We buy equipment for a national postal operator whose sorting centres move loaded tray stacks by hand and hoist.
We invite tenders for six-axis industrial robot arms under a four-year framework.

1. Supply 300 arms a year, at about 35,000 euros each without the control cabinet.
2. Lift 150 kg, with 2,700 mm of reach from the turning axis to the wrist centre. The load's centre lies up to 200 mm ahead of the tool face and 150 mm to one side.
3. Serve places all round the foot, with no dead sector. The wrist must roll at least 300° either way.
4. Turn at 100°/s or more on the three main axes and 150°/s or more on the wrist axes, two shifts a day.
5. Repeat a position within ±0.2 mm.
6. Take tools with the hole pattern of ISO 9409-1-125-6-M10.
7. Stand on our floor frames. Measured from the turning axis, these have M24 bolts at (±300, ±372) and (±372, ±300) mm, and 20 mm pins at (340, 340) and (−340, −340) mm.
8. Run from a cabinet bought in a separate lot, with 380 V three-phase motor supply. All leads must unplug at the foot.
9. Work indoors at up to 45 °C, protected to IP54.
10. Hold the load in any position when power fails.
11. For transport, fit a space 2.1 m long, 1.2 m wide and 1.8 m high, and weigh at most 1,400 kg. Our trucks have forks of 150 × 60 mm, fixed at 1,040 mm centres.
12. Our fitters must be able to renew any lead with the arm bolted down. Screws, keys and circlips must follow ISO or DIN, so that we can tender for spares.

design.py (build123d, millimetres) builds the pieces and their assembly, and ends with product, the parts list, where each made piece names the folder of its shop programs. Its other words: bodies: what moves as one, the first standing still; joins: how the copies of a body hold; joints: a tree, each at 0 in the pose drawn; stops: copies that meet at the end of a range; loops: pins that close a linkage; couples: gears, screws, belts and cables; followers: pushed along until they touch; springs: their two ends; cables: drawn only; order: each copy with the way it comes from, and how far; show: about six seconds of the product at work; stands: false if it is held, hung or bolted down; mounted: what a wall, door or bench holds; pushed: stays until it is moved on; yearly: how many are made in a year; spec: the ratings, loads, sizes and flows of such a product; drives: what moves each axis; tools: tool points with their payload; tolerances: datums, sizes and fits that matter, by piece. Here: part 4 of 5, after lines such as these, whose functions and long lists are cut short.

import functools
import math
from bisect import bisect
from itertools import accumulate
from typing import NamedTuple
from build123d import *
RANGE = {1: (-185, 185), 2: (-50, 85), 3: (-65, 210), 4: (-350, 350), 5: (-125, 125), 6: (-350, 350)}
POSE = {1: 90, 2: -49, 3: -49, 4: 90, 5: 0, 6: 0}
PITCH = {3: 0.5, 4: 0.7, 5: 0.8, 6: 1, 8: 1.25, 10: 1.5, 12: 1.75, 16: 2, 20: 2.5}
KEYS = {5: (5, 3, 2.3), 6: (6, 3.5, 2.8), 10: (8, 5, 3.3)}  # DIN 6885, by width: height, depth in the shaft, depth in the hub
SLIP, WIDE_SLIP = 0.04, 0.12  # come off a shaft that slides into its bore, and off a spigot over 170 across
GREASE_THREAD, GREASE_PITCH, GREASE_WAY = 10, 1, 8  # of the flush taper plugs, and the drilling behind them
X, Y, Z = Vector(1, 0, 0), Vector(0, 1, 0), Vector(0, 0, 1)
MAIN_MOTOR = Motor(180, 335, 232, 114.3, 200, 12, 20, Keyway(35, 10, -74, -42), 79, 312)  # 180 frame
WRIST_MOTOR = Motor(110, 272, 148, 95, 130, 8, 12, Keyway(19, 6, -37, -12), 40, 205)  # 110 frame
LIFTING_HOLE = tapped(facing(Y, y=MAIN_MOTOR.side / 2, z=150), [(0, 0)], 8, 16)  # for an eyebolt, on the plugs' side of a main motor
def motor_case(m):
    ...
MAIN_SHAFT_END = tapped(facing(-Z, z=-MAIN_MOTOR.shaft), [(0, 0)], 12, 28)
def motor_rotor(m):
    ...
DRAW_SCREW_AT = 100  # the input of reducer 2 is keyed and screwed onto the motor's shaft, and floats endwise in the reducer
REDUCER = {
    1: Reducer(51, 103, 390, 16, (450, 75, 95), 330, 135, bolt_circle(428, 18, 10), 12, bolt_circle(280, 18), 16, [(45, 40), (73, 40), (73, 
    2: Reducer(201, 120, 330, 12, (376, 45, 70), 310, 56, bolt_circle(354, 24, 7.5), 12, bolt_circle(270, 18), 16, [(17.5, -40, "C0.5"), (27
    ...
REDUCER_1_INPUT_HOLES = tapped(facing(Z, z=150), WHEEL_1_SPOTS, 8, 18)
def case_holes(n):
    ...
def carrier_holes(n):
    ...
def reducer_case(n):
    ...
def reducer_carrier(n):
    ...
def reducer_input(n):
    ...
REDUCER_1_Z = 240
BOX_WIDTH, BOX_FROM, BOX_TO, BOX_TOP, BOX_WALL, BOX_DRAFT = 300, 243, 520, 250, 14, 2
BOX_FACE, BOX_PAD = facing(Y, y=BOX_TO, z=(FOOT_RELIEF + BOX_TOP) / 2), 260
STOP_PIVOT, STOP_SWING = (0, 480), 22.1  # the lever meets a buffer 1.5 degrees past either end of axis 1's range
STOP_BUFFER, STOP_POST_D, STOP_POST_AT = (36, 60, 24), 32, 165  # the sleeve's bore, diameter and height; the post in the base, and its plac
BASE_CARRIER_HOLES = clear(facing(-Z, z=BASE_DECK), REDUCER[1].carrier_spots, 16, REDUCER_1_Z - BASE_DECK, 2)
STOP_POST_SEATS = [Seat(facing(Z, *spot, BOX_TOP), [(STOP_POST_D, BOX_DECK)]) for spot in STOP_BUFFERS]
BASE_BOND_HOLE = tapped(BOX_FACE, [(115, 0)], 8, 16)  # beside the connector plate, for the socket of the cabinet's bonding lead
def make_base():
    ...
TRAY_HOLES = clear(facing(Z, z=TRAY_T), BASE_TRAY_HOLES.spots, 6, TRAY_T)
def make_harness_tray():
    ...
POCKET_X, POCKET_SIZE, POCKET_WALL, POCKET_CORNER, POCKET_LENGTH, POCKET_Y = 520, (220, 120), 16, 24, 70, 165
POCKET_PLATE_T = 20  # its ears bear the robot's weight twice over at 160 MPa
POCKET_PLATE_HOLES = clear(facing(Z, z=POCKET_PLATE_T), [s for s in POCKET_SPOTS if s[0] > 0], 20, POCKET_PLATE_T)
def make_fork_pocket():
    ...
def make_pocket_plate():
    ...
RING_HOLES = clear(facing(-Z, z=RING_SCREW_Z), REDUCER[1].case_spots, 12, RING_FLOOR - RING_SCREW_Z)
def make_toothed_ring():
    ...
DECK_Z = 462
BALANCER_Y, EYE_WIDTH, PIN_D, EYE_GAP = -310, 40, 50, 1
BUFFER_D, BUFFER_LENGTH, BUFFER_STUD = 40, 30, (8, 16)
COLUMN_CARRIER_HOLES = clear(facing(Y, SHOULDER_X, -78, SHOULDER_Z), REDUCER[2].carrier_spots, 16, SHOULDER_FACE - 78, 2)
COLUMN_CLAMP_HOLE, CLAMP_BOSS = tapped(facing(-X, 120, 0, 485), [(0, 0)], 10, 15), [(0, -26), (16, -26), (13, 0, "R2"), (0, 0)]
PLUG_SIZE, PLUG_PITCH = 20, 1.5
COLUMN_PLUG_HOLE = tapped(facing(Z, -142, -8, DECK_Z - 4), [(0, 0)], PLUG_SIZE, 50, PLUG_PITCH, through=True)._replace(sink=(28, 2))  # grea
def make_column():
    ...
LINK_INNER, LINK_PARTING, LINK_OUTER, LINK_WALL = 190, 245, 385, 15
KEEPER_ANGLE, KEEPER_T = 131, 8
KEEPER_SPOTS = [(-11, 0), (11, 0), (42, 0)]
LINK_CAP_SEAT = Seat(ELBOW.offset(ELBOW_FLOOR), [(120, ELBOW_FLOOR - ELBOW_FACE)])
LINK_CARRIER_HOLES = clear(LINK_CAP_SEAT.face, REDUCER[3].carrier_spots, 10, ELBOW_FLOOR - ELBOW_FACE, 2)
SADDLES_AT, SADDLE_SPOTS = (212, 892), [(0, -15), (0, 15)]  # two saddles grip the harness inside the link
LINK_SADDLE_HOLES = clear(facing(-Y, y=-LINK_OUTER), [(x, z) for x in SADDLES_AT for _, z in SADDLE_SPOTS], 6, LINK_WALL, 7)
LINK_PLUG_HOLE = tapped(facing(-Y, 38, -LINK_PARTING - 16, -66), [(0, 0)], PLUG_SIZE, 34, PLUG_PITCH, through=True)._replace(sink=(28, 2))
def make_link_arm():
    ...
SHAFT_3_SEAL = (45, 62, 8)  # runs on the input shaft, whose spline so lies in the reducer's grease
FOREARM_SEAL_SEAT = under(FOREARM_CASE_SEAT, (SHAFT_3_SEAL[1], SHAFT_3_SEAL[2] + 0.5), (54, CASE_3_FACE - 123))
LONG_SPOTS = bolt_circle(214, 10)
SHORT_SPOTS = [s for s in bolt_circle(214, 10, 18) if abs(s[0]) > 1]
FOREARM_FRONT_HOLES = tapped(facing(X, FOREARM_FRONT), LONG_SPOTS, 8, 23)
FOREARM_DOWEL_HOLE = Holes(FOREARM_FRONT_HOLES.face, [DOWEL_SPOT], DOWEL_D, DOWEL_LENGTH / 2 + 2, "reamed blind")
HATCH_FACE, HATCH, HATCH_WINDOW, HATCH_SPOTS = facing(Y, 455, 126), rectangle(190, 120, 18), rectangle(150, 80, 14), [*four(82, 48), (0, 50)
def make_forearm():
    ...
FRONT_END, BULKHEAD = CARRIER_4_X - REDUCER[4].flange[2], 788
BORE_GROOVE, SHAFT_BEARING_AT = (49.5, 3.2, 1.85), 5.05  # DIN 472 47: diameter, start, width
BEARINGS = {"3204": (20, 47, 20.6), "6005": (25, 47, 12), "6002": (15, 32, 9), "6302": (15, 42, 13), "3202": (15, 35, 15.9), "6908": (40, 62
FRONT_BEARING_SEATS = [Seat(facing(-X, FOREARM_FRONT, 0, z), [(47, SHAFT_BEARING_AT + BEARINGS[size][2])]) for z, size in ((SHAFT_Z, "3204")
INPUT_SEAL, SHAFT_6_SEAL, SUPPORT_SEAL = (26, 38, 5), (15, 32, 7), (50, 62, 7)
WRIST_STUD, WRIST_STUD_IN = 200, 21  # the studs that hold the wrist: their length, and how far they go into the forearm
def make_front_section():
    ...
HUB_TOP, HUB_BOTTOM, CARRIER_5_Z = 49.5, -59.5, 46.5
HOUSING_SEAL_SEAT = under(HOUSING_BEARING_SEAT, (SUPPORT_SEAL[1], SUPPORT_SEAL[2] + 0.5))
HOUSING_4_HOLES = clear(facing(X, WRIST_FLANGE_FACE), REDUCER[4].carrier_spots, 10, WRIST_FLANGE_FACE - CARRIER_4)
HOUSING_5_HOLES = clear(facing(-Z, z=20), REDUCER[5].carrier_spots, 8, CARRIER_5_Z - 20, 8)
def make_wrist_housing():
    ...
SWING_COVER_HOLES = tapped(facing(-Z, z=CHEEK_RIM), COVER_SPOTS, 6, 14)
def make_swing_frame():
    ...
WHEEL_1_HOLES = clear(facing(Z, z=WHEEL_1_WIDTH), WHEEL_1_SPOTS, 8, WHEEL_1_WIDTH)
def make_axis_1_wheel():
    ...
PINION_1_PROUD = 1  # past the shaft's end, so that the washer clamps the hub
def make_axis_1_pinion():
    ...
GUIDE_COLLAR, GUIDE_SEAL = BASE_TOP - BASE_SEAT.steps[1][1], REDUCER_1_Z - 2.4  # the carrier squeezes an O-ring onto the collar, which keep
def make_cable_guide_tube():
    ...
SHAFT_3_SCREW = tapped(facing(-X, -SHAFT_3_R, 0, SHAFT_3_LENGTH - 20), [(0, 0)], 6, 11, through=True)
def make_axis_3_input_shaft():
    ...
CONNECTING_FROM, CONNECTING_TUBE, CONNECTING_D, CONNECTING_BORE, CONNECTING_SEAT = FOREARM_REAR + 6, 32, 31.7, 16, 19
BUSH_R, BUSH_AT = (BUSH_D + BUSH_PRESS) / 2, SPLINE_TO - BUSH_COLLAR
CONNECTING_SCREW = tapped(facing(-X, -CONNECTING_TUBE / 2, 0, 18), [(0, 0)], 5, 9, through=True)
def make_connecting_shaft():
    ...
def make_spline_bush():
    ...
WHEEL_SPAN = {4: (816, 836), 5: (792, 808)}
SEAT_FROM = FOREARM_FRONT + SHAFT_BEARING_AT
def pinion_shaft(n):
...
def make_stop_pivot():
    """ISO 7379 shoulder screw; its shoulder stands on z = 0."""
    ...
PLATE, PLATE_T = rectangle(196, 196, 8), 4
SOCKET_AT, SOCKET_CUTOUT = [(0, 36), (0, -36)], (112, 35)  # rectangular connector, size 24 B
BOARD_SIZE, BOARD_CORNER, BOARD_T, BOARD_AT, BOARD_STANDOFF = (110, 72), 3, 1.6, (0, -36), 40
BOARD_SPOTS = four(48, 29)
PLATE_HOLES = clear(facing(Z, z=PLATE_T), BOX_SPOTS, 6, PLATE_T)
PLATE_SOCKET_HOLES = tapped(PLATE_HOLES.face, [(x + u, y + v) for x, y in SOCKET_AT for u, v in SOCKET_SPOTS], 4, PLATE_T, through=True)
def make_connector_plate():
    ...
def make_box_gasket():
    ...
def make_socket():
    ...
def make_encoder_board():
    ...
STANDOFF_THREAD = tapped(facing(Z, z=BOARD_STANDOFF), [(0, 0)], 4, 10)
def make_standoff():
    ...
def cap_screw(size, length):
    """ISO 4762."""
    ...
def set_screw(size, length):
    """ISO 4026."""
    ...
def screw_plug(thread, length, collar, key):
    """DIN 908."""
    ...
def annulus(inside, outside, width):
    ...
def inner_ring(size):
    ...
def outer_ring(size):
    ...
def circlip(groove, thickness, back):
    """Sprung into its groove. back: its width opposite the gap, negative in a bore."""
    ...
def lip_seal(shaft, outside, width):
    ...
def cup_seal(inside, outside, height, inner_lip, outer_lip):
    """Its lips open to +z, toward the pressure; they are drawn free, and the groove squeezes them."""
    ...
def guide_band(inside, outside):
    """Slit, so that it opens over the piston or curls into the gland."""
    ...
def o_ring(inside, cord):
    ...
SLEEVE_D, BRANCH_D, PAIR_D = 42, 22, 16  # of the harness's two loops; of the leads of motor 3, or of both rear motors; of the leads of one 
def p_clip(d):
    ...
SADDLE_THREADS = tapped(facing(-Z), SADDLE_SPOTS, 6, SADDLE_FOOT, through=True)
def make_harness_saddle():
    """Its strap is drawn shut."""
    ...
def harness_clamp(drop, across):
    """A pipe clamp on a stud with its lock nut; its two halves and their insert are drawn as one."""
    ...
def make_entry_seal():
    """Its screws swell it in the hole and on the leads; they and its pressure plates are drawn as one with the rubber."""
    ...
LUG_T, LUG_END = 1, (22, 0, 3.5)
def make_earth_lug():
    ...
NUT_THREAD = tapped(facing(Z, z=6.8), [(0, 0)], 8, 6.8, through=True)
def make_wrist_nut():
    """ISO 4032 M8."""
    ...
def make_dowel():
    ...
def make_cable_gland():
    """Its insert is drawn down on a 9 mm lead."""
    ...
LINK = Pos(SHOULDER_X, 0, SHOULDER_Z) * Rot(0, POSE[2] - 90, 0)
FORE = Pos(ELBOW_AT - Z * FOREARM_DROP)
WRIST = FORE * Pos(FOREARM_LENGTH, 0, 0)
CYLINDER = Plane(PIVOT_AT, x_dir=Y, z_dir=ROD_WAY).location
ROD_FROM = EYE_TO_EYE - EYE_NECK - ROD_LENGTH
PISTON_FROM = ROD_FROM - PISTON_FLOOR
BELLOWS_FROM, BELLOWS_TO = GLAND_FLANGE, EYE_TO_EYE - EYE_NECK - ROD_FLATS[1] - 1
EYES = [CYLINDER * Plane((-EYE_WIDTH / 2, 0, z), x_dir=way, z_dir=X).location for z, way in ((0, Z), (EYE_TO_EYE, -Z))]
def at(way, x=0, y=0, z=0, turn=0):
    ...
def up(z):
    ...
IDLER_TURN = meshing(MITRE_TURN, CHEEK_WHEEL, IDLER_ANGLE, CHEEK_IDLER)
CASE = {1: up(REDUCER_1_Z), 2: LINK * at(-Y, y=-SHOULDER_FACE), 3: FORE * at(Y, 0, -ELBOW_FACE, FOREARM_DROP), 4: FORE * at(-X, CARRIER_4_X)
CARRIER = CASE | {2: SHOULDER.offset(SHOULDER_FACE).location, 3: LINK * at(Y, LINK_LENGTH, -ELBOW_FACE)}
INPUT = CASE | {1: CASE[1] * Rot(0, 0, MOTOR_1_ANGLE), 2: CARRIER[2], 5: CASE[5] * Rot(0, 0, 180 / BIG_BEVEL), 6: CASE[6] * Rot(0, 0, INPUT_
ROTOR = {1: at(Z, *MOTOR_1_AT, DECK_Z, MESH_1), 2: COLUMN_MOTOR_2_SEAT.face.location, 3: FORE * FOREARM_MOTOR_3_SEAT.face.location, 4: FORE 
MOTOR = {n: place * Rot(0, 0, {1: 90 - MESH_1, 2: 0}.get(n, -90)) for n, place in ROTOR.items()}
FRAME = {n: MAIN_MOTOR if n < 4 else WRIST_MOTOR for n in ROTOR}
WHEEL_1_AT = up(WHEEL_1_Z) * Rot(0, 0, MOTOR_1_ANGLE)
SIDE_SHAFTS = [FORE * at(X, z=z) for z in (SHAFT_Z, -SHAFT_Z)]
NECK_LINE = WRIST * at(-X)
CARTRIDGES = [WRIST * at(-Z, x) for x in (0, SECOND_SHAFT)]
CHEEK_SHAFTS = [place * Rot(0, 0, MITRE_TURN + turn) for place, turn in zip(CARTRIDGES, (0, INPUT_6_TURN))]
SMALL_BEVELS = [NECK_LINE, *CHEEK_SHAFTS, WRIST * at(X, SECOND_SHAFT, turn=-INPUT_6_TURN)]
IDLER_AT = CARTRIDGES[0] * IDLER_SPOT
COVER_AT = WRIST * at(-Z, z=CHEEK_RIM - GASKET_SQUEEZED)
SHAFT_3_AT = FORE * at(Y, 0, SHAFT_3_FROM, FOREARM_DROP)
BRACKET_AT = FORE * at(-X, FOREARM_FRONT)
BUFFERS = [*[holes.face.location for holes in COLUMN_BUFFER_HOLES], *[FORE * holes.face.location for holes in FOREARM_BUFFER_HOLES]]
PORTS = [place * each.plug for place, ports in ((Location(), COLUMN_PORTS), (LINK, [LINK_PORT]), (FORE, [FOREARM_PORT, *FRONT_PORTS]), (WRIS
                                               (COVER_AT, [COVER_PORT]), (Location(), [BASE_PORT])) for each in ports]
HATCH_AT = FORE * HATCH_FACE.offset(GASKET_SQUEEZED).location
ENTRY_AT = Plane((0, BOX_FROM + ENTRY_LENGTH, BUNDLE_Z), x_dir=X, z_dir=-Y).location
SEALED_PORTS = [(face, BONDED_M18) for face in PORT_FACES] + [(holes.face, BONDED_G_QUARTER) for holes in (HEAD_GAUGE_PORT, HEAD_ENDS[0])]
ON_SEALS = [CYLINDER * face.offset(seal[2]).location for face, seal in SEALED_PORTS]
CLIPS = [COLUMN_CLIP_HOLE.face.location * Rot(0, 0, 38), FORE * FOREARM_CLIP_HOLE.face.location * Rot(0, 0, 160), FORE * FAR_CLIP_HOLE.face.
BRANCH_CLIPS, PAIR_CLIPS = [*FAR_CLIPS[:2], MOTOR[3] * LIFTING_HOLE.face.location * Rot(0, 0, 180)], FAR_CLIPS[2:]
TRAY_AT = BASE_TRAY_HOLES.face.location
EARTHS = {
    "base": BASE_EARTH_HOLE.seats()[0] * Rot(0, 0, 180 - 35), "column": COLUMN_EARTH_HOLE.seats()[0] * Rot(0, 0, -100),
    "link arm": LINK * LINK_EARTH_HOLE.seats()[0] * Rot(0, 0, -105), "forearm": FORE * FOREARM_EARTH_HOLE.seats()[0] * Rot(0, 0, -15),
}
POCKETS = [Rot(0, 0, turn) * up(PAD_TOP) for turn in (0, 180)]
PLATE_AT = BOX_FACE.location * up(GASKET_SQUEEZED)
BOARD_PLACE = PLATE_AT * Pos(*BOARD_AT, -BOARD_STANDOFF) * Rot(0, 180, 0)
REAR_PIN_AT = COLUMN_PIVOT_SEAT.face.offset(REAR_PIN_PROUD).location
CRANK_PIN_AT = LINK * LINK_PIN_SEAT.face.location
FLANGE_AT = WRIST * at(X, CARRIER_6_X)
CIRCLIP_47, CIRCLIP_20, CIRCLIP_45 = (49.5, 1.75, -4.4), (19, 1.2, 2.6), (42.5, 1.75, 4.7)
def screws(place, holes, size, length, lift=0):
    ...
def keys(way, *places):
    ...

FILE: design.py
def bearing_places(size):
    return {
        "3204": [place * up(SEAT_FROM) for place in SIDE_SHAFTS],
        "6005": [FORE * at(X, SEAT_FROM)],
        "6002": [NECK_LINE * up(SMALL_BEVEL_STOP), BRACKET_AT * up(REAR_BEARING_AT)],
        "6302": [place * up(z) for place in CARTRIDGES for z in (CARTRIDGE_FROM, SPACER_TO)],
        "3202": [IDLER_AT * up(IDLER_BEARING_AT)],
        "6908": [NECK_LINE * up(BIG_BEVEL_BACK)],
        "6910": [WRIST * up(HUB_BOTTOM)],
        "BS2-2210": [place * up(EYE_SHOULDER) for place in EYES],
    }[size]


def rings(ring, size):
    return [place * ring(size) for place in bearing_places(size)]


if __name__ == "__main__":
    assembly = Compound(children=[
        Location() * make_base(),  # Base-1
        *[place * make_pocket_plate() for place in POCKETS],  # Pocket plate
        *[place * Pos(POCKET_X, y, POCKET_PLATE_T + POCKET_SIZE[1] / 2) * make_fork_pocket() for place in POCKETS for y in (-POCKET_Y, POCKET_Y)],  # Fork pocket
        *[screw for place in POCKETS for screw in screws(place, POCKET_PLATE_HOLES, 20, 50)],  # Pocket screw
        Location() * make_cable_guide_tube(),  # Cable guide tube-1
        up((GUIDE_SEAL + REDUCER_1_Z) / 2) * o_ring(83, 3),  # Collar seal-1
        BOX_FACE.location * make_box_gasket(),  # Box gasket-1
        PLATE_AT * make_connector_plate(),  # Connector plate-1
        *screws(PLATE_AT, PLATE_HOLES, 6, 20),  # Plate screw, thread lock
        PLATE_AT * Pos(*SOCKET_AT[0], PLATE_T) * make_socket(),  # Motor socket-1
        PLATE_AT * Pos(*SOCKET_AT[1], PLATE_T) * make_socket(),  # Data socket-1
        *screws(PLATE_AT, PLATE_SOCKET_HOLES, 4, 8, 4),  # Socket screw
        *[BOARD_PLACE * Pos(x, y, -BOARD_STANDOFF) * make_standoff() for x, y in BOARD_SPOTS],  # Standoff
        BOARD_PLACE * make_encoder_board(),  # Encoder board-1
        *[BOARD_PLACE * Pos(x, y, BOARD_T) * cap_screw(4, 8) for x, y in BOARD_SPOTS],  # Board screw
        Pos(*STOP_PIVOT, BOX_TOP) * make_trailing_stop(),  # Trailing stop-1
        Pos(*STOP_PIVOT, BOX_TOP) * make_stop_pivot(),  # Stop pivot-1
        *[seat.face.location * make_stop_post() for seat in STOP_POST_SEATS],  # Stop post
        *[seat.face.location * annulus(STOP_BUFFER[0] - 1, *STOP_BUFFER[1:]) for seat in STOP_POST_SEATS],  # Axis 1 buffer
        ENTRY_AT * make_entry_seal(),  # Entry seal-1
        TRAY_AT * make_harness_tray(),  # Harness tray-1
        *screws(TRAY_AT, TRAY_HOLES, 6, 12),  # Tray screw, thread lock
        COLUMN_CLAMP_HOLE.seats()[0] * Rot(0, 0, 180) * harness_clamp(COLUMN_CLAMP_HOLE.face.origin.X, -Z),  # Column clamp-1
        *[place * make_earth_lug() for place in EARTHS.values()],  # Earth lug
        *[place * up(LUG_T) * cap_screw(8, 12) for place in EARTHS.values()],  # Earth screw
        BASE_BOND_HOLE.seats()[0] * hexagon_fitting(8, 14, 19, (16, 30)),  # Earth socket-1

        CASE[1] * reducer_case(1),  # Reducer 1 case-1
        CARRIER[1] * reducer_carrier(1),  # Reducer 1 carrier-1
        INPUT[1] * reducer_input(1),  # Reducer 1 input-1
        *screws(Location(), BASE_CARRIER_HOLES, 16, 55),  # Carrier 1 screw
        Location() * make_toothed_ring(),  # Toothed ring-1
        *screws(Location(), RING_HOLES, 12, 60),  # Ring screw
        Location() * make_column(),  # Column-1
        WHEEL_1_AT * make_axis_1_wheel(),  # Axis 1 wheel-1
        *screws(WHEEL_1_AT, WHEEL_1_HOLES, 8, 40),  # Wheel screw
        up(DECK_Z - 0.5) * at(-Z) * lip_seal(80, 100, 10),  # Guide tube seal-1
        MOTOR[1] * motor_case(MAIN_MOTOR),  # Motor 1 case-1
        ROTOR[1] * motor_rotor(MAIN_MOTOR),  # Motor 1 rotor-1
        ROTOR[1] * up(-MAIN_MOTOR.shaft - PINION_1_PROUD) * make_axis_1_pinion(),  # Axis 1 pinion-1
        ROTOR[1] * up(-MAIN_MOTOR.shaft - PINION_1_PROUD - 4) * annulus(13.5, 44, 4),  # Pinion washer-1
        *screws(ROTOR[1], MAIN_SHAFT_END, 12, 25, PINION_1_PROUD + 4),  # Pinion screw, thread lock
        *[seat * screw_plug(PLUG_SIZE, 14, 25, 10) for seat in (*COLUMN_PLUG_HOLE.seats(), LINK * LINK_PLUG_HOLE.seats()[0])],  # Grease plug
        *[place * set_screw(GREASE_THREAD, 8) for place in PORTS],  # Taper plug

        CASE[2] * reducer_case(2),  # Reducer 2 case-1
        CARRIER[2] * reducer_carrier(2),  # Reducer 2 carrier-1
        INPUT[2] * reducer_input(2),  # Reducer 2 input-1
        INPUT[2] * up(DRAW_SCREW_AT) * cap_screw(12, 90),  # Draw screw, thread lock-1
        *screws(Location(), COLUMN_CARRIER_HOLES, 16, 55),  # Carrier 2 screw
        *screws(CASE[2], case_holes(2), 12, 45),  # Case 2 screw
        MOTOR[2] * motor_case(MAIN_MOTOR),  # Motor 2 case-1
        ROTOR[2] * motor_rotor(MAIN_MOTOR),  # Motor 2 rotor-1
        LINK * make_link_arm(),  # Link arm-1
        *[LINK * at(Y, x, LINK_WALL - LINK_OUTER) * make_harness_saddle() for x in SADDLES_AT],  # Harness saddle
        *screws(LINK, LINK_SADDLE_HOLES, 6, 16),  # Saddle screw, thread lock

        CASE[3] * reducer_case(3),  # Reducer 3 case-1
        CARRIER[3] * reducer_carrier(3),  # Reducer 3 carrier-1
        INPUT[3] * reducer_input(3),  # Reducer 3 input-1
        *screws(LINK, LINK_CARRIER_HOLES, 10, 45),  # Carrier 3 screw
        *screws(CASE[3], case_holes(3), 12, 45),  # Case 3 screw
        LINK * LINK_CAP_SEAT.face.location * make_elbow_cap(),  # Elbow cap-1
        FORE * make_forearm(),  # Forearm-1

        FORE * FOREARM_SEAL_SEAT.face.offset(-FOREARM_SEAL_SEAT.steps[0][1]).location * lip_seal(*SHAFT_3_SEAL),  # Axis 3 input seal-1
        MOTOR[3] * motor_case(MAIN_MOTOR),  # Motor 3 case-1
        ROTOR[3] * motor_rotor(MAIN_MOTOR),  # Motor 3 rotor-1
        SHAFT_3_AT * make_axis_3_input_shaft(),  # Axis 3 input shaft-1
        SHAFT_3_AT * SHAFT_3_SCREW.face.offset(-0.5).location * set_screw(6, 8),  # Axis 3 set screw, thread lock-1
        *keys(MAIN_MOTOR.key, ROTOR[1], ROTOR[2], ROTOR[3]),  # Main motor key
        *[screw for n in (1, 2, 3) for screw in screws(MOTOR[n], MAIN_MOTOR.holes, 12, 40)],  # Main motor screw
        *[place * rubber_buffer(BUFFER_D, BUFFER_LENGTH, *BUFFER_STUD) for place in BUFFERS],  # Buffer
        *[place * p_clip(SLEEVE_D) for place in CLIPS],  # Harness clip
        *[place * p_clip(BRANCH_D) for place in BRANCH_CLIPS],  # Branch clip
        *[place * p_clip(PAIR_D) for place in PAIR_CLIPS],  # Lead clip
        *[place * up(3) * cap_screw(8, 16) for place in CLIPS + BRANCH_CLIPS + PAIR_CLIPS],  # Clip screw, thread lock
        FORE * HATCH_FACE.location * make_hatch_gasket(),  # Hatch gasket-1
        HATCH_AT * make_hatch_cover(),  # Hatch cover-1
        *screws(HATCH_AT, HATCH_HOLES, 6, 16),  # Hatch screw, thread lock
        *[HATCH_AT * seat * make_cable_gland() for seat in HATCH_GLAND_HOLES.seats()],  # Cable gland

        MOTOR[4] * motor_case(WRIST_MOTOR),  # Motor 4 case-1
        ROTOR[4] * motor_rotor(WRIST_MOTOR),  # Motor 4 rotor-1
        MOTOR[5] * motor_case(WRIST_MOTOR),  # Motor 5 case-1
        ROTOR[5] * motor_rotor(WRIST_MOTOR),  # Motor 5 rotor-1
        MOTOR[6] * motor_case(WRIST_MOTOR),  # Motor 6 case-1
        ROTOR[6] * motor_rotor(WRIST_MOTOR),  # Motor 6 rotor-1
        *[screw for n in (4, 5) for screw in screws(MOTOR[n], WRIST_MOTOR.holes, 8, 30)],  # Wrist motor screw
        *screws(MOTOR[6], WRIST_MOTOR.holes, 8, 30),  # Motor 6 screw
        *keys(WRIST_MOTOR.key, ROTOR[4], ROTOR[5]),  # Wrist motor key
        *[place * up(CONNECTING_FROM) * make_connecting_shaft() for place in SIDE_SHAFTS],  # Connecting shaft
        *[place * up(BUSH_AT) * make_spline_bush() for place in SIDE_SHAFTS],  # Spline bush
        *[place * up(CONNECTING_FROM) * CONNECTING_SCREW.face.offset(-0.5).location * set_screw(5, 6) for place in SIDE_SHAFTS],  # Connecting shaft set screw, thread lock

        FORE * make_front_section(),  # Front section-1
        FORE * FOREARM_DOWEL_HOLE.seats()[0] * make_dowel(),  # Wrist dowel-1
        SIDE_SHAFTS[0] * pinion_shaft(4),  # Axis 4 pinion shaft-1
        SIDE_SHAFTS[1] * pinion_shaft(5),  # Axis 5 input shaft-1
        *[place * up(BULKHEAD - INPUT_SEAL[2]) * lip_seal(*INPUT_SEAL) for place in SIDE_SHAFTS],  # Wrist input seal
        *rings(outer_ring, "3204"),  # Input bearing outer ring
        *rings(inner_ring, "3204"),  # Input bearing inner ring
        *rings(outer_ring, "6005"),  # Tube bearing outer ring
        *rings(inner_ring, "6005"),  # Tube bearing inner ring
        *[FORE * seat.face.offset(-SHAFT_BEARING_AT).location * circlip(*CIRCLIP_47) for seat in FRONT_BEARING_SEATS[:2]],  # Bore circlip
        *[place * up(SEAT_FROM - CIRCLIP_20[1]) * circlip(*CIRCLIP_20) for place in SIDE_SHAFTS],  # Shaft circlip
        FORE * at(X) * make_axis_5_wheel(),  # Axis 5 wheel-1
        BRACKET_AT * make_motor_6_bracket(),  # Motor 6 bracket-1
        BRACKET_AT * up(BRACKET_GROOVE[2] / 2) * o_ring(52, 2),  # Bracket seal-1
        BRACKET_AT * at(-Z, z=REAR_SEAL_AT + SHAFT_6_SEAL[2]) * lip_seal(SHAFT_6_D - SLIP, *SHAFT_6_SEAL[1:]),  # Axis 6 shaft seal-1
        *screws(BRACKET_AT, BRACKET_FOOT_HOLES, 8, 80),  # Bracket screw, thread lock
        FORE * at(X, COUPLING_X) * make_bellows_coupling(),  # Bellows coupling-1

        CASE[4] * reducer_case(4),  # Reducer 4 case-1
        CARRIER[4] * reducer_carrier(4),  # Reducer 4 carrier-1
        INPUT[4] * reducer_input(4),  # Reducer 4 input-1
        *keys(REDUCER[4].key, INPUT[4]),  # Reducer 4 key
        FORE * at(X, WHEEL_SPAN[4][0]) * make_axis_4_wheel(),  # Axis 4 wheel-1
        FORE * at(-X, WHEEL_SPAN[4][0]) * circlip(*CIRCLIP_45),  # Wheel circlip-1
        *[FORE * seat * up(-WRIST_STUD_IN) * annulus(0, 8, WRIST_STUD) for seat in FOREARM_FRONT_HOLES.seats()],  # Wrist stud
        *[CASE[4] * seat * make_wrist_nut() for seat in case_holes(4)._replace(spots=LONG_SPOTS).seats()],  # Wrist nut
        *screws(CASE[4], case_holes(4)._replace(spots=SHORT_SPOTS), 8, 30),  # Case 4 screw
        *screws(WRIST, HOUSING_4_HOLES, 10, 35),  # Carrier 4 screw
        WRIST * make_wrist_housing(),  # Wrist housing-1
        NECK_LINE * make_neck_sleeve(),  # Neck sleeve-1
        *rings(outer_ring, "6908"),  # Neck bearing outer ring
        *rings(inner_ring, "6908"),  # Neck bearing inner ring
        NECK_LINE * make_axis_5_tube(),  # Axis 5 tube-1
        *[key for way in TUBE_5_KEYS for key in keys(way, NECK_LINE)],  # Tube key
        NECK_LINE * make_axis_6_shaft(),  # Axis 6 shaft-1
        *[place * make_big_mitre_gear() for place in (NECK_LINE, WRIST * Rot(0, 0, 180 / BIG_BEVEL))],  # Big mitre gear
        *[place * make_small_mitre_gear() for place in SMALL_BEVELS],  # Small mitre gear
        *keys(SMALL_BEVEL_KEY, *SMALL_BEVELS),  # Mitre key
        *[place * up(SMALL_BEVEL_END) * annulus(15.1, 21, MESH_SHIM) for place in SMALL_BEVELS],  # Small mitre shim
        WRIST * up(BIG_BEVEL_END) * annulus(25.1, 35, MESH_SHIM),  # Big mitre shim-1
        NECK_LINE * up(NECK_SHOULDER - MESH_SHIM) * annulus(50.1, 61.8, MESH_SHIM),  # Neck shim-1
        *rings(outer_ring, "6002"),  # Axis 6 bearing outer ring
        *rings(inner_ring, "6002"),  # Axis 6 bearing inner ring

        WRIST * make_swing_frame(),  # Swing frame-1
        CASE[5] * reducer_case(5),  # Reducer 5 case-1
        CARRIER[5] * reducer_carrier(5),  # Reducer 5 carrier-1
        INPUT[5] * reducer_input(5),  # Reducer 5 input-1
        *keys(REDUCER[5].key, INPUT[5]),  # Reducer 5 key
        *screws(WRIST, HOUSING_5_HOLES, 8, 35),  # Carrier 5 screw
        WRIST * make_drum_cap(),  # Drum cap-1
        *screws(WRIST, DRUM_CAP_HOLES, 8, 40),  # Cap screw
        *rings(outer_ring, "6910"),  # Support bearing outer ring
        *rings(inner_ring, "6910"),  # Support bearing inner ring
        WRIST * up(HOUSING_SEAL_SEAT.face.origin.Z + 0.5) * lip_seal(2 * CARTRIDGE_R, *SUPPORT_SEAL[1:]),  # Support seal-1
        *[place * make_bearing_cartridge() for place in CARTRIDGES],  # Bearing cartridge
        *[place * up(CARTRIDGE_GROOVE[2] + CARTRIDGE_GROOVE[3] / 2) * o_ring(46.4, 2) for place in CARTRIDGES],  # Cartridge seal
        *rings(outer_ring, "6302"),  # Cheek bearing outer ring
        *rings(inner_ring, "6302"),  # Cheek bearing inner ring
        *[place * make_bearing_spacer() for place in CARTRIDGES],  # Bearing spacer
        *[screw for place in CARTRIDGES for screw in screws(place, CARTRIDGE_HOLES, 6, 12)],  # Cartridge screw, thread lock
        *[place * make_cheek_shaft() for place in CHEEK_SHAFTS],  # Cheek shaft
        *keys(CHEEK_WHEEL_KEY, *CHEEK_SHAFTS),  # Cheek wheel key
        *[place * make_cheek_wheel() for place in CHEEK_SHAFTS],  # Cheek wheel
        IDLER_AT * make_idler_pin(),  # Idler pin-1
        *rings(outer_ring, "3202"),  # Idler bearing outer ring
        *rings(inner_ring, "3202"),  # Idler bearing inner ring
        IDLER_AT * Rot(0, 0, IDLER_TURN) * make_idler_gear(),  # Idler gear-1
        *[place * up(CHEEK_TEETH[1]) * annulus(6.6, 22, 2) for place in (*CHEEK_SHAFTS, IDLER_AT)],  # Cheek washer
        *[place * up(CHEEK_TEETH[1] + 2) * cap_screw(6, 12) for place in (*CHEEK_SHAFTS, IDLER_AT)],  # Cheek screw, thread lock
        WRIST * SWING_COVER_HOLES.face.location * make_cheek_gasket(),  # Cheek gasket-1
        COVER_AT * make_cheek_cover(),  # Cheek cover-1
        *screws(COVER_AT, COVER_HOLES, 6, 20),  # Cover screw, thread lock
        CASE[6] * reducer_case(6),  # Reducer 6 case-1
        CARRIER[6] * reducer_carrier(6),  # Reducer 6 carrier-1
        INPUT[6] * reducer_input(6),  # Reducer 6 input-1
        *screws(CASE[6], case_holes(6), 8, 40),  # Case 6 screw
        FLANGE_AT * make_tool_flange(),  # Tool flange-1
        *screws(FLANGE_AT, FLANGE_CARRIER_HOLES, 8, 25),  # Flange screw

        *[place * make_eye() for place in EYES],  # Eye
        *rings(outer_ring, "BS2-2210"),  # Eye bearing outer ring
        *rings(inner_ring, "BS2-2210"),  # Eye bearing inner ring
        *[place * up(z) * annulus(*EYE_SPACER) for place in EYES for z in (-EYE_GAP, EYE_WIDTH - EYE_SHOULDER)],  # Eye spacer
        EYES[1] * EYE_THREAD.face.offset(-EYE_STUD_IN).location * annulus(0, 16, EYE_STUD),  # Eye stud-1
        *screws(CYLINDER, END_HOLE, 16, 35),  # Eye screw, thread lock
        CYLINDER * make_cylinder_end(),  # Cylinder end-1
        CYLINDER * END_BREATHER.face.location * hexagon_fitting(10, 8, 14, (12, 32)),  # Breather-1
        CYLINDER * make_barrel(),  # Barrel-1
        CYLINDER * make_cylinder_head(),  # Cylinder head-1
        CYLINDER * make_gland(),  # Gland-1
        *screws(CYLINDER, GLAND_HOLES, 8, 25),  # Gland screw
        CYLINDER * up(GLAND_SEAL_AT + 2) * o_ring(44.6, 3),  # Gland seal-1
        CYLINDER * up(PISTON_FROM + PISTON_SEAL[2]) * cup_seal(40, CYLINDER_BORE, 7, 0.4, 0.4),  # Piston seal-1
        CYLINDER * at(-Z, z=sum(ROD_SEAL[2:])) * cup_seal(ROD_D, 33, 5, 0.6, 0),  # Rod seal-1
        CYLINDER * up(ROD_WIPER[2] + 0.5) * cup_seal(ROD_D, 33, 4, 0.4, 0),  # Rod wiper-1
        CYLINDER * up(ROD_BAND[2]) * guide_band(ROD_D + 2 * BAND_PLAY, 2 * ROD_BAND[1]),  # Rod guide band-1
        CYLINDER * up(PISTON_FROM + PISTON_BAND[2]) * guide_band(2 * PISTON_BAND[1], CYLINDER_BORE - 2 * BAND_PLAY),  # Piston guide band-1
        CYLINDER * up(PISTON_FROM) * make_piston(),  # Piston-1
        CYLINDER * up(PISTON_FROM + SOCKET_GROOVE[2] + 1) * o_ring(24.65, 1.5),  # Socket seal-1
        CYLINDER * up(PISTON_FROM + PISTON_SCREW_AT) * at(-Z) * cap_screw(16, 35),  # Piston screw, thread lock-1
        CYLINDER * up(ROD_FROM) * make_piston_rod(),  # Piston rod-1
        CYLINDER * up(BELLOWS_FROM) * make_rod_bellows(BELLOWS_TO - BELLOWS_FROM),  # Rod bellows-1
        *[CYLINDER * face.location * annulus(*seal) for face, seal in SEALED_PORTS[:2]],  # Accumulator seal
        *[CYLINDER * face.location * annulus(*seal) for face, seal in SEALED_PORTS[2:]],  # Port seal
        *[place * make_accumulator() for place in ON_SEALS[:2]],  # Accumulator
        ON_SEALS[2] * make_gauge_case(),  # Gauge case-1
        ON_SEALS[2] * make_gauge_dial(),  # Gauge dial-1
        ON_SEALS[3] * hexagon_fitting(G_QUARTER[0], 12, 19, (16, 32)),  # Filling coupling-1
        CYLINDER * HEAD_ENDS[1].face.location * screw_plug(G_QUARTER[0], 11, 18, 6),  # Burst plug-1
        REAR_PIN_AT * make_rear_pin(),  # Rear pin-1
        REAR_PIN_AT * up(KEEPER_GAP) * make_rear_keeper(),  # Rear keeper-1
        *[REAR_PIN_AT * seat * up(KEEPER_GAP + KEEPER_T) * annulus(8.4, 24, 2) for seat in REAR_PIN_HOLES.seats()],  # Keeper washer
        *screws(REAR_PIN_AT, REAR_PIN_HOLES, 8, 25, KEEPER_GAP + KEEPER_T + 2),  # Rear keeper screw, thread lock
        CRANK_PIN_AT * make_crank_pin(),  # Crank pin-1
        CRANK_PIN_AT * make_crank_keeper(),  # Crank keeper-1
        *screws(CRANK_PIN_AT, CRANK_PIN_HOLES._replace(spots=KEEPER_SPOTS), 10, 25, KEEPER_T),  # Crank keeper screw, thread lock
    ])

# ---------------------------------------------------------------- product

TURQUOISE, BLACK, MOTOR_GREY = "#52c4cd paint", "#17181c paint", "#3b3f4f paint"
IRON, ALLOY, MILD, CASE_STEEL = "ductile iron", "aluminium A356", "mild steel S235", "case-hardening steel 16MnCr5"
MADE = {
    "Base": (IRON, BLACK), "Fork pocket": (MILD, BLACK), "Pocket plate": ("structural steel S355", BLACK), "Cable guide tube": ("steel C45", "blackened steel"), "Box gasket": ("rubber NBR", "black rubber"),
    "Connector plate": (MILD, BLACK), "Encoder board": ("FR4", "green plastic"), "Trailing stop": ("structural steel S355", BLACK), "Stop post": ("alloy steel 42CrMo4", "blackened steel"), "Toothed ring": (IRON, BLACK),
    "Column": (IRON, TURQUOISE), "Axis 1 wheel": (CASE_STEEL, "steel"), "Axis 1 pinion": (CASE_STEEL, "steel"), "Link arm": (IRON, TURQUOISE), "Elbow cap": (MILD, TURQUOISE),
    "Forearm": (ALLOY, TURQUOISE), "Axis 3 input shaft": ("alloy steel 42CrMo4", "steel"), "Connecting shaft": ("steel C45", "blackened steel"),
    "Front section": (ALLOY, TURQUOISE), "Axis 4 pinion shaft": (CASE_STEEL, "steel"), "Axis 5 input shaft": (CASE_STEEL, "steel"), "Axis 4 wheel": (CASE_STEEL, "steel"), "Motor 6 bracket": ("aluminium 6061-T6", "aluminium"),
    "Idler gear": (CASE_STEEL, "steel"), "Cheek gasket": ("rubber NBR", "black rubber"),
    "Wrist housing": (IRON, TURQUOISE), "Neck sleeve": ("steel C45", "steel"), "Axis 5 tube": ("alloy steel 42CrMo4", "steel"), "Axis 6 shaft": ("alloy steel 42CrMo4", "steel"),
    "Swing frame": (IRON, TURQUOISE), "Drum cap": ("aluminium 6061-T6", TURQUOISE), "Bearing cartridge": ("steel C45", "steel"), "Cheek shaft": ("alloy steel 42CrMo4", "steel"), "Cheek cover": ("aluminium 6061-T6", TURQUOISE),
    "Tool flange": ("alloy steel 42CrMo4", "blackened steel"), "Eye": ("structural steel S355", BLACK), "Cylinder end": ("structural steel S355", BLACK), "Barrel": ("structural steel S355", BLACK),
    "Cylinder head": ("structural steel S355", BLACK), "Gland": (IRON, BLACK), "Piston": (IRON, "steel"), "Piston rod": ("hardened shaft steel", "chrome"),
    "Rear pin": ("alloy steel 42CrMo4", "steel"), "Crank pin": ("alloy steel 42CrMo4", "steel"), "Rear keeper": (MILD, "blackened steel"), "Crank keeper": (MILD, "blackened steel"),
    "Axis 5 wheel": (CASE_STEEL, "steel"), "Bearing spacer": ("steel C45", "steel"), "Hatch cover": (MILD, TURQUOISE), "Hatch gasket": ("rubber NBR", "black rubber"),
    "Cheek wheel": (CASE_STEEL, "steel"), "Idler pin": ("alloy steel 42CrMo4", "steel"), "Harness tray": (MILD, BLACK), "Spline bush": ("alloy steel 42CrMo4", "steel"),
}
SCREWS = {
    "Pocket screw": (20, 50), "Plate screw, thread lock": (6, 20), "Socket screw": (4, 8), "Board screw": (4, 8), "Carrier 1 screw": (16, 55), "Ring screw": (12, 60), "Wheel screw": (8, 40), "Pinion screw, thread lock": (12, 25), "Earth screw": (8, 12),
    "Saddle screw, thread lock": (6, 16), "Hatch screw, thread lock": (6, 16), "Draw screw, thread lock": (12, 90), "Tray screw, thread lock": (6, 12), "Eye screw, thread lock": (16, 35),
    "Carrier 2 screw": (16, 55), "Case 2 screw": (12, 45), "Carrier 3 screw": (10, 45), "Case 3 screw": (12, 45), "Main motor screw": (12, 40), "Clip screw, thread lock": (8, 16),
    "Wrist motor screw": (8, 30), "Motor 6 screw": (8, 30), "Bracket screw, thread lock": (8, 80), "Case 4 screw": (8, 30), "Carrier 4 screw": (10, 35), "Carrier 5 screw": (8, 35), "Cap screw": (8, 40),
    "Cartridge screw, thread lock": (6, 12), "Cheek screw, thread lock": (6, 12), "Cover screw, thread lock": (6, 20), "Case 6 screw": (8, 40), "Flange screw": (8, 25), "Gland screw": (8, 25), "Piston screw, thread lock": (16, 35), "Rear keeper screw, thread lock": (8, 25), "Crank keeper screw, thread lock": (10, 25),
}
SCREW_FINISH = {"Carrier 3 screw": TURQUOISE, "Carrier 4 screw": TURQUOISE, "Rear keeper screw, thread lock": "zinc steel", "Crank keeper screw, thread lock": "zinc steel", "Earth screw": "zinc steel"}
# Per axis: the motor's kW, rated N m, brake N m and kg; the reducer's rated N m and the kg of its case, carrier and input; the joint's rated and peak N m
MOTORS = {1: (7.5, 30, 40, 27), 2: (7.5, 36, 60, 29), 3: (5.5, 24, 40, 25), 4: (2.2, 7.5, 12, 9.5), 5: (2.2, 7.5, 12, 9.5), 6: (2.2, 7, 12, 9.5)}
REDUCERS = {1: (4900, 27, 54, 7), 2: (7000, 14, 56, 2.3), 3: (3900, 6, 32, 1.2), 4: (1000, 6, 16, 1.5), 5: (850, 3.2, 9, 0.9), 6: (600, 3.3, 3.2, 0.4)}
TORQUE = {1: (4200, 9800), 2: (6000, 14000), 3: (3800, 9000), 4: (850, 1900), 5: (830, 1900), 6: (600, 1200)}


def copies(name, last, first=1):
    return [f"{name}-{k}" for k in range(first, last + 1)]


def one(*names):
    return [f"{name}-1" for name in names]


def bought(name, grams, material="steel", finish="steel", **more):
    return {"bought": name, "grams": grams, "material": material, "finish": finish, **more}


def stud(d, length, pitch=None, start=0):
    return [{"male": True, "d": d, "pitch": pitch or PITCH[d], "from": [0, 0, start], "to": [0, 0, start - length]}]


def motor_pieces(n):
    kw, rated, brake, kg = MOTORS[n]
    name = f"AC servomotor {FRAME[n].side} frame, 380 V, {kw} kW, {rated} N m, top speed 4500 rpm, with shaft seal, 24 V brake {brake} N m, winding thermistor, and an absolute encoder that reads it and sends both on one data pair"
    return {f"Motor {n} case": bought(name, kg * 750, "aluminium", MOTOR_GREY if n > 3 else BLACK, threads=LIFTING_HOLE.threads() if n < 4 else []),
            f"Motor {n} rotor": bought(name, kg * 250, threads=MAIN_SHAFT_END.threads() if n < 4 else [])}


def reducer_pieces(n):
    rated, case, carrier, drive = REDUCERS[n]
    name = f"{'hollow ' if n in (1, 4) else ''}cycloidal reducer {REDUCER[n].ratio}:1, {rated} N m, with angular-contact main bearings and lip seals"
    return {f"Reducer {n} case": bought(name, case * 1000, finish=TURQUOISE if n in (4, 6) else BLACK), f"Reducer {n} carrier": bought(name, carrier * 1000, threads=carrier_holes(n).threads()),
            f"Reducer {n} input": bought(name, drive * 1000, threads=REDUCER_1_INPUT_HOLES.threads() if n == 1 else [])}


def bearing_pieces(name, size, kind, grams):
    return {f"{name} {ring} ring": bought(f"{kind} {size}, " + " x ".join(map(str, BEARINGS[size])), round(grams * share), "bearing steel") for ring, share in (("outer", 0.62), ("inner", 0.38))}


def key_piece(way):
    length, height = way.end - way.start, KEYS[way.width][0]
    return bought(f"parallel key DIN6885 A {way.width} x {height} x {length:g}, steel C45", round(way.width * height * length * 0.0075, 1), "steel C45")


pieces = {name: {"folder": name.lower().replace(" ", "_"), "material": material, "finish": finish} for name, (material, finish) in MADE.items()}
pieces |= {name: {"bought": f"ISO4762 M{size}x{length}", "finish": SCREW_FINISH.get(name, "blackened steel")} for name, (size, length) in SCREWS.items()}
for n in MOTORS:
    pieces |= motor_pieces(n) | reducer_pieces(n)
pieces |= bearing_pieces("Input bearing", "3204", "sealed double-row angular-contact ball bearing", 160) | bearing_pieces("Tube bearing", "6005", "sealed ball bearing", 80)
pieces |= bearing_pieces("Neck bearing", "6908", "sealed ball bearing", 110) | bearing_pieces("Support bearing", "6910", "sealed ball bearing", 130)
pieces |= bearing_pieces("Axis 6 bearing", "6002", "sealed ball bearing", 30) | bearing_pieces("Eye bearing", "BS2-2210", "sealed spherical roller bearing", 700)
pieces |= bearing_pieces("Cheek bearing", "6302", "open ball bearing", 82) | bearing_pieces("Idler bearing", "3202", "open double-row angular-contact ball bearing", 66)
pieces |= {name: key_piece(way) for name, way in {
    "Main motor key": MAIN_MOTOR.key, "Wrist motor key": WRIST_MOTOR.key, "Reducer 4 key": REDUCER[4].key, "Reducer 5 key": REDUCER[5].key,
    "Tube key": TUBE_5_KEYS[0], "Mitre key": SMALL_BEVEL_KEY, "Cheek wheel key": CHEEK_WHEEL_KEY}.items()}
GAUGE = "back-entry pressure gauge 63, 0 to 400 bar, G1/4"
pieces |= {
    "Motor socket": bought("rectangular connector size 24 B in a bulkhead housing, keyed, 9 poles 70 A and 9 poles 16 A, 500 V, 12 brake poles and earth", 420, "aluminium", "grey paint"),
    "Data socket": bought("rectangular connector size 24 B in a bulkhead housing, keyed, 24 poles 10 A", 380, "aluminium", "grey paint"),
    "Standoff": bought("hexagon standoff M4 x 40, male and female", 11, "brass", "brass", threads=stud(4, PLATE_T) + STANDOFF_THREAD.threads()),
    "Stop pivot": bought("shoulder screw ISO7379 20 x 25 M16", 170, finish="blackened steel", threads=stud(16, 22)),
    "Axis 1 buffer": bought("polyurethane spring bush 35 x 60 x 24, stretched on", 53, "polyurethane rubber 93 shore A", "black rubber"),
    "Buffer": bought("polyurethane stop buffer 40 x 30, stud M8, with thread lock", 62, "polyurethane rubber 93 shore A", TURQUOISE, threads=stud(*BUFFER_STUD)),
    "Guide tube seal": bought("rotary shaft seal 80 x 100 x 10, type A, fkm", 55, "rubber", "black rubber"),
    "Axis 3 input seal": bought("rotary shaft seal 45 x 62 x 8, type A, fkm", 22, "rubber", "black rubber"),
    "Wrist input seal": bought("rotary shaft seal 26 x 38 x 5, type A, fkm", 6, "rubber", "black rubber"),
    "Axis 6 shaft seal": bought("rotary shaft seal 15 x 32 x 7, type A, fkm", 8, "rubber", "black rubber"),
    "Support seal": bought("rotary shaft seal 50 x 62 x 7, type A, fkm", 14, "rubber", "black rubber"),
    "Bracket seal": bought("O-ring 52 x 2, NBR 70", 0.7, "rubber NBR", "black rubber"), "Cartridge seal": bought("O-ring 46 x 2, NBR 70", 0.6, "rubber NBR", "black rubber"),
    "Pinion washer": bought("large washer ISO7094 12", 42), "Cheek washer": bought("large washer ISO7094 6", 5), "Keeper washer": bought("large washer ISO7093 8", 6, finish="zinc steel"),
    "Grease plug": bought("screw plug DIN908 M20x1.5, with sealing ring", 42, finish=TURQUOISE, threads=stud(PLUG_SIZE, 14, PLUG_PITCH)),
    "Taper plug": bought("taper screw plug DIN906 M10x1, coated with sealant", 3.5, finish=TURQUOISE, threads=stud(GREASE_THREAD, 8, GREASE_PITCH)),
    "Burst plug": bought("safety plug G1/4 with a rupture disc for 280 bar and a sealing ring", 16, finish="blackened steel", threads=stud(G_QUARTER[0], 11, G_QUARTER[1])),
    "Filling coupling": bought("test and filling coupling G1/4, 630 bar, with cap", 70, finish="zinc steel", threads=stud(G_QUARTER[0], 12, G_QUARTER[1])),
    "Breather": bought("breather filter M10x1", 25, finish="grey paint", threads=stud(10, 8, 1)),
    "Axis 3 set screw, thread lock": {"bought": "ISO4026 M6x8"}, "Connecting shaft set screw, thread lock": {"bought": "ISO4026 M5x6"}, "Wrist dowel": bought("dowel pin ISO8734 8 m6 x 20, hardened", 8),
    "Eye stud": bought("stud DIN976 M16 x 42, grade 10.9, with thread lock", 55, threads=stud(16, EYE_STUD, start=EYE_STUD)),
    "Wrist stud": bought("stud DIN976 M8 x 200, grade 10.9, with thread lock", 64, finish="blackened steel", threads=stud(8, WRIST_STUD, start=WRIST_STUD)),
    "Wrist nut": bought("hexagon nut ISO4032 M8, grade 10", 5.2, finish="blackened steel", threads=NUT_THREAD.threads()),
    "Eye spacer": bought("spacer ring 50 x 62 x 7, steel, ground", 57),
    "Small mitre shim": bought("shim ring 15 x 21 x 0.5, steel, DIN 988", 0.7), "Big mitre shim": bought("shim ring 25 x 35 x 0.5, steel, DIN 988", 1.8), "Neck shim": bought("shim ring 50 x 62 x 0.5, steel, DIN 988", 4),
    "Harness clip": bought("rubber-lined P-clip 42", 40, finish="black rubber"), "Branch clip": bought("rubber-lined P-clip 22", 24, finish="black rubber"), "Lead clip": bought("rubber-lined P-clip 16", 20, finish="black rubber"),
    "Harness saddle": bought("harness saddle with two M6 inserts and a rubber-lined strap, 40", 28, "PA6", "black plastic", threads=SADDLE_THREADS.threads()),
    "Column clamp": bought("pipe clamp 66 on a stud M10 x 95, with lock nut and a split rubber insert for 15 leads", 275, finish="black rubber", threads=stud(10, 12)),
    "Entry seal": bought("split round press seal for a cored 100 hole, with clamp screws, 15 leads, strain relief, IP65", 420, "rubber", "black rubber"),
    "Earth lug": bought("ring terminal M8 for 6 mm2, serrated", 4, "copper", "tin"),
    "Earth socket": bought("single-pole earth socket on a stud M8, for a 10 mm2 bonding lead, with a lock that only a tool opens", 45, "brass", "brass", threads=stud(8, 14)),
    "Cable gland": bought("split cable gland M32x1.5 for leads with plugs, IP65", 24, "PA6", "black plastic", threads=stud(LEAD_GLAND[0], 9, LEAD_GLAND[1])),
    "Bore circlip": bought("bore circlip DIN 472 47 x 1.75, groove 49.5 x 1.85", 6, "spring steel", flexible=True),
    "Shaft circlip": bought("shaft circlip DIN 471 20 x 1.2, groove 19 x 1.3", 1.3, "spring steel", flexible=True),
    "Wheel circlip": bought("shaft circlip DIN 471 45 x 1.75, groove 42.5 x 1.85", 7.5, "spring steel", flexible=True),
    "Bellows coupling": bought("metal bellows coupling with clamp hubs, 19 / 15, 30 N m", 150, "aluminium", "aluminium"),
    "Big mitre gear": bought("mitre gear module 2, 32 teeth, case-hardened and lapped, bore 25, keyway, hub and recess ground to order", 300),
    "Small mitre gear": bought("mitre gear module 2, 20 teeth, case-hardened and lapped, bore 15, keyway", 80),
    "Gland seal": bought("O-ring 44.6 x 3, NBR 90", 1.6, "rubber NBR", "black rubber"),
    "Socket seal": bought("O-ring 25 x 1.5, NBR 90", 0.2, "rubber NBR", "black rubber"), "Collar seal": bought("O-ring 83 x 3, NBR 70", 2.4, "rubber NBR", "black rubber"),
    "Piston seal": bought("hydraulic piston seal 50 x 40 x 7, polyurethane u-cup, 400 bar", 4.8, "polyurethane rubber 93 shore A", "blue"),
    "Rod seal": bought("hydraulic rod seal 25 x 33 x 5, polyurethane u-cup, 400 bar", 1.8, "polyurethane rubber 93 shore A", "blue"),
    "Rod wiper": bought("rod wiper 25 x 33 x 4, polyurethane", 1.4, "polyurethane rubber 93 shore A", "blue"),
    "Rod guide band": bought("split guide band 25 x 28 x 9.5, bronze-filled PTFE", 3.5, "PTFE", "grey plastic", flexible=True),
    "Piston guide band": bought("split guide band 47 x 50 x 9.5, bronze-filled PTFE", 6.5, "PTFE", "grey plastic", flexible=True),
    "Accumulator seal": bought("bonded sealing washer M18, 18.7 x 26 x 1.5, steel and NBR", 2.5, finish="zinc steel"), "Port seal": bought("bonded sealing washer G1/4, 13.7 x 20.6 x 2, steel and NBR", 2.2, finish="zinc steel"),
    "Rod bellows": bought("rod bellows 25 / 44, 65 to 325 long, CR, vented, with a spring band in each cuff", 120, "rubber", "black rubber"),
    "Accumulator": bought("diaphragm accumulator 0.75 l, 330 bar, M18x1.5, charged with nitrogen to 95 bar", 4000, finish=BLACK, threads=stud(18, 14, 1.5)),
    "Gauge case": bought(GAUGE, 190, finish="grey paint", threads=stud(G_QUARTER[0], 12, G_QUARTER[1])), "Gauge dial": bought(GAUGE, 10, "aluminium", "white paint"),
}

bodies = {
    "base": one("Base", "Reducer 1 carrier"),
    "trailing stop": one("Trailing stop"),
    "column": [*one("Column", "Toothed ring", "Reducer 1 case", "Guide tube seal", "Motor 1 case", "Motor 2 case", "Grease plug", "Reducer 2 carrier", "Harness clip", "Clip screw, thread lock", "Rear pin", "Rear keeper", "Column clamp"), "Earth lug-2", "Earth screw-2",
               *copies("Ring screw", 18), *copies("Carrier 2 screw", 18), *copies("Main motor screw", 8), *copies("Taper plug", 2), *copies("Buffer", 2),
               *copies("Keeper washer", 2), *copies("Rear keeper screw, thread lock", 2), *copies("Eye spacer", 2), "Eye bearing inner ring-1"],
    "motor 1": one("Motor 1 rotor", "Main motor key", "Axis 1 pinion", "Pinion washer", "Pinion screw, thread lock"),
    "input 1": [*one("Reducer 1 input", "Axis 1 wheel"), *copies("Wheel screw", 6)],

    "motor 2": [*one("Motor 2 rotor", "Reducer 2 input", "Draw screw, thread lock"), "Main motor key-2"],
    "link arm": [*one("Link arm", "Reducer 2 case", "Reducer 3 carrier", "Elbow cap", "Crank pin", "Crank keeper"), "Grease plug-2", "Taper plug-3", *copies("Case 2 screw", 24), *copies("Carrier 3 screw", 36), *copies("Eye spacer", 4, 3),
                 *copies("Crank keeper screw, thread lock", 3), "Eye bearing inner ring-2", *copies("Harness saddle", 2), *copies("Saddle screw, thread lock", 4), "Earth lug-3", "Earth screw-3"],
    "cylinder": [*one("Eye", "Eye screw, thread lock", "Cylinder end", "Breather", "Barrel", "Cylinder head", "Gland", "Gland seal", "Rod guide band", "Rod seal", "Rod wiper", "Gauge case", "Gauge dial", "Filling coupling", "Burst plug"),
                 "Eye bearing outer ring-1", *copies("Gland screw", 4), *copies("Accumulator", 2), *copies("Accumulator seal", 2), *copies("Port seal", 2)],
    "rod": [*one("Piston", "Piston screw, thread lock", "Piston rod", "Piston seal", "Piston guide band", "Socket seal", "Rod bellows", "Eye stud"), "Eye-2", "Eye bearing outer ring-2"],
    "forearm": [*one("Forearm", "Reducer 3 case", "Axis 3 input seal", "Motor 3 case", "Motor 4 case", "Motor 5 case", "Motor 6 case", "Front section", "Wrist dowel", "Tube bearing outer ring", "Motor 6 bracket", "Reducer 4 case"),
                *copies("Harness clip", 3, 2), *copies("Branch clip", 3), *copies("Lead clip", 2), *copies("Clip screw, thread lock", 8, 2), *copies("Wrist input seal", 2), *one("Bracket seal", "Axis 6 shaft seal"),
                *copies("Case 3 screw", 18), *copies("Main motor screw", 12, 9), *copies("Taper plug", 6, 4), *copies("Buffer", 4, 3), *copies("Cable gland", 2),
                *copies("Wrist motor screw", 8), *copies("Motor 6 screw", 4), *copies("Input bearing outer ring", 2), *copies("Bore circlip", 2), *copies("Bracket screw, thread lock", 4), *copies("Wrist stud", 10), *copies("Wrist nut", 10), *copies("Case 4 screw", 8),
                *one("Hatch gasket", "Hatch cover"), *copies("Hatch screw, thread lock", 6), "Axis 6 bearing outer ring-2", "Earth lug-4", "Earth screw-4"],
    "motor 3": [*one("Motor 3 rotor", "Axis 3 input shaft", "Axis 3 set screw, thread lock", "Reducer 3 input"), "Main motor key-3"],
    "motor 4": one("Motor 4 rotor", "Wrist motor key", "Connecting shaft", "Spline bush", "Connecting shaft set screw, thread lock", "Axis 4 pinion shaft", "Input bearing inner ring", "Shaft circlip"),
    "input 4": one("Reducer 4 input", "Reducer 4 key", "Axis 4 wheel", "Wheel circlip"),
    "motor 5": [*one("Motor 5 rotor", "Axis 5 input shaft"), "Wrist motor key-2", "Connecting shaft-2", "Spline bush-2", "Connecting shaft set screw, thread lock-2", "Input bearing inner ring-2", "Shaft circlip-2"],
    "wrist housing": [*one("Wrist housing", "Reducer 4 carrier", "Neck sleeve", "Neck shim", "Neck bearing outer ring", "Reducer 5 carrier", "Support bearing outer ring", "Support seal"), "Taper plug-7", *copies("Carrier 4 screw", 12), *copies("Carrier 5 screw", 10)],
    "tube 5": [*one("Axis 5 tube", "Axis 5 wheel", "Tube bearing inner ring", "Neck bearing inner ring", "Big mitre gear", "Axis 6 bearing outer ring"), *copies("Tube key", 2)],
    "input 5": [*one("Reducer 5 input", "Reducer 5 key", "Big mitre shim"), "Big mitre gear-2"],
    "motor 6": [*one("Motor 6 rotor", "Bellows coupling", "Axis 6 shaft", "Small mitre gear", "Small mitre shim", "Mitre key", "Axis 6 bearing inner ring"), "Axis 6 bearing inner ring-2"],
    "swing frame": [*one("Swing frame", "Reducer 5 case", "Drum cap", "Support bearing inner ring", "Cheek cover", "Reducer 6 case"), *copies("Cap screw", 24), *copies("Taper plug", 11, 8), *copies("Bearing cartridge", 2),
                    *copies("Cartridge seal", 2), *copies("Cartridge screw, thread lock", 8), *copies("Cheek bearing outer ring", 4), *copies("Cover screw, thread lock", 14), *copies("Case 6 screw", 10),
                    *one("Cheek gasket", "Idler pin", "Idler bearing inner ring"), "Cheek washer-3", "Cheek screw, thread lock-3"],
    "idler 6": one("Idler gear", "Idler bearing outer ring"),
    **{f"cheek shaft {k}": [f"Cheek shaft-{k}", f"Small mitre gear-{k + 1}", f"Small mitre shim-{k + 1}", f"Mitre key-{k + 1}", f"Bearing spacer-{k}", f"Cheek wheel-{k}", f"Cheek wheel key-{k}", f"Cheek washer-{k}", f"Cheek screw, thread lock-{k}", *copies("Cheek bearing inner ring", 2 * k, 2 * k - 1)] for k in (1, 2)},
    "input 6": ["Reducer 6 input-1", "Small mitre gear-4", "Small mitre shim-4", "Mitre key-4"],
    "flange": [*one("Tool flange", "Reducer 6 carrier"), *copies("Flange screw", 12)],
}

# The flanges that close a gear room are bedded in liquid gasket, which has no thickness here
joins = [
    *[[f"Fork pocket-{k}", f"Pocket plate-{(k + 1) // 2}", "weld"] for k in range(1, 5)],  # MAG fillet welds
    [*one("Barrel", "Cylinder end"), "weld"], [*one("Barrel", "Cylinder head"), "weld"],  # MAG, all round
    *[[*one(*pair), "press"] for pair in (
        ("Guide tube seal", "Column"), ("Axis 3 input seal", "Forearm"), ("Elbow cap", "Link arm"), ("Rear pin", "Column"), ("Neck bearing outer ring", "Neck sleeve"),
        ("Neck bearing inner ring", "Big mitre gear"), ("Axis 6 bearing outer ring", "Big mitre gear"), ("Support bearing outer ring", "Wrist housing"), ("Input bearing inner ring", "Axis 4 pinion shaft"),
        ("Neck sleeve", "Wrist housing"), ("Wrist dowel", "Front section"), ("Entry seal", "Base"),
        ("Axis 6 shaft seal", "Motor 6 bracket"), ("Support seal", "Wrist housing"), ("Idler pin", "Swing frame"), ("Idler bearing outer ring", "Idler gear"))],
    *[[*pair, "press"] for k in (1, 2) for pair in ((f"Wrist input seal-{k}", "Front section-1"), (f"Spline bush-{k}", f"Connecting shaft-{k}"))],
    ["Input bearing inner ring-2", "Axis 5 input shaft-1", "press"], ["Axis 6 bearing outer ring-2", "Motor 6 bracket-1", "press"],
    *[[*pair, "press"] for k in (1, 2) for pair in ((f"Stop post-{k}", "Base-1"), (f"Axis 1 buffer-{k}", f"Stop post-{k}"))],
    *[[f"Eye bearing outer ring-{k}", f"Eye-{k}", "press"] for k in (1, 2)],
    *[[f"Wrist stud-{k}", "Forearm-1", "glue"] for k in range(1, 11)],  # thread lock keeps the studs in the forearm when their nuts are turned
    *[[f"Cheek bearing inner ring-{k}", f"Cheek shaft-{(k + 1) // 2}", "press"] for k in range(1, 5)],
    # the wrist's gears, which no screw clamps on their keys, and the bearing rings that slide along its two long shafts are bedded in retaining compound
    [*one("Tube bearing inner ring", "Axis 5 tube"), "glue"], *[[f"Axis 6 bearing inner ring-{k}", "Axis 6 shaft-1", "glue"] for k in (1, 2)],
    *[[*one(*pair), "glue"] for pair in (("Big mitre gear", "Axis 5 tube"), ("Axis 5 wheel", "Axis 5 tube"), ("Axis 4 wheel", "Reducer 4 input"), ("Small mitre gear", "Axis 6 shaft"))],
    ["Small mitre gear-2", "Cheek shaft-1", "glue"], ["Small mitre gear-3", "Cheek shaft-2", "glue"], ["Small mitre gear-4", "Reducer 6 input-1", "glue"], ["Big mitre gear-2", "Reducer 5 input-1", "glue"],
    *[[f"Eye spacer-{k}", "Eye bearing inner ring-2", "glue"] for k in (3, 4)],  # they stay on while the eye swings into the link's slot
    [*one("Bellows coupling", "Motor 6 rotor"), "clamp"], [*one("Bellows coupling", "Axis 6 shaft"), "clamp"],
]


def hinge(name, on, moves, place, way, **more):
    return {"name": name, "type": "hinge", "on": on, "moves": moves, "at": tuple(place.position), "axis": tuple(way), **more}


def axis(n, on, moves, place, way):
    return hinge(f"axis {n}", on, moves, place, way, range=[end - POSE[n] for end in RANGE[n]])


def shaft(name, on, place, way):
    return hinge(name, on, name, place, way)


STROKE = [END_TO - PISTON_FROM, GLAND_FROM - PISTON_FROM - PISTON_LENGTH]
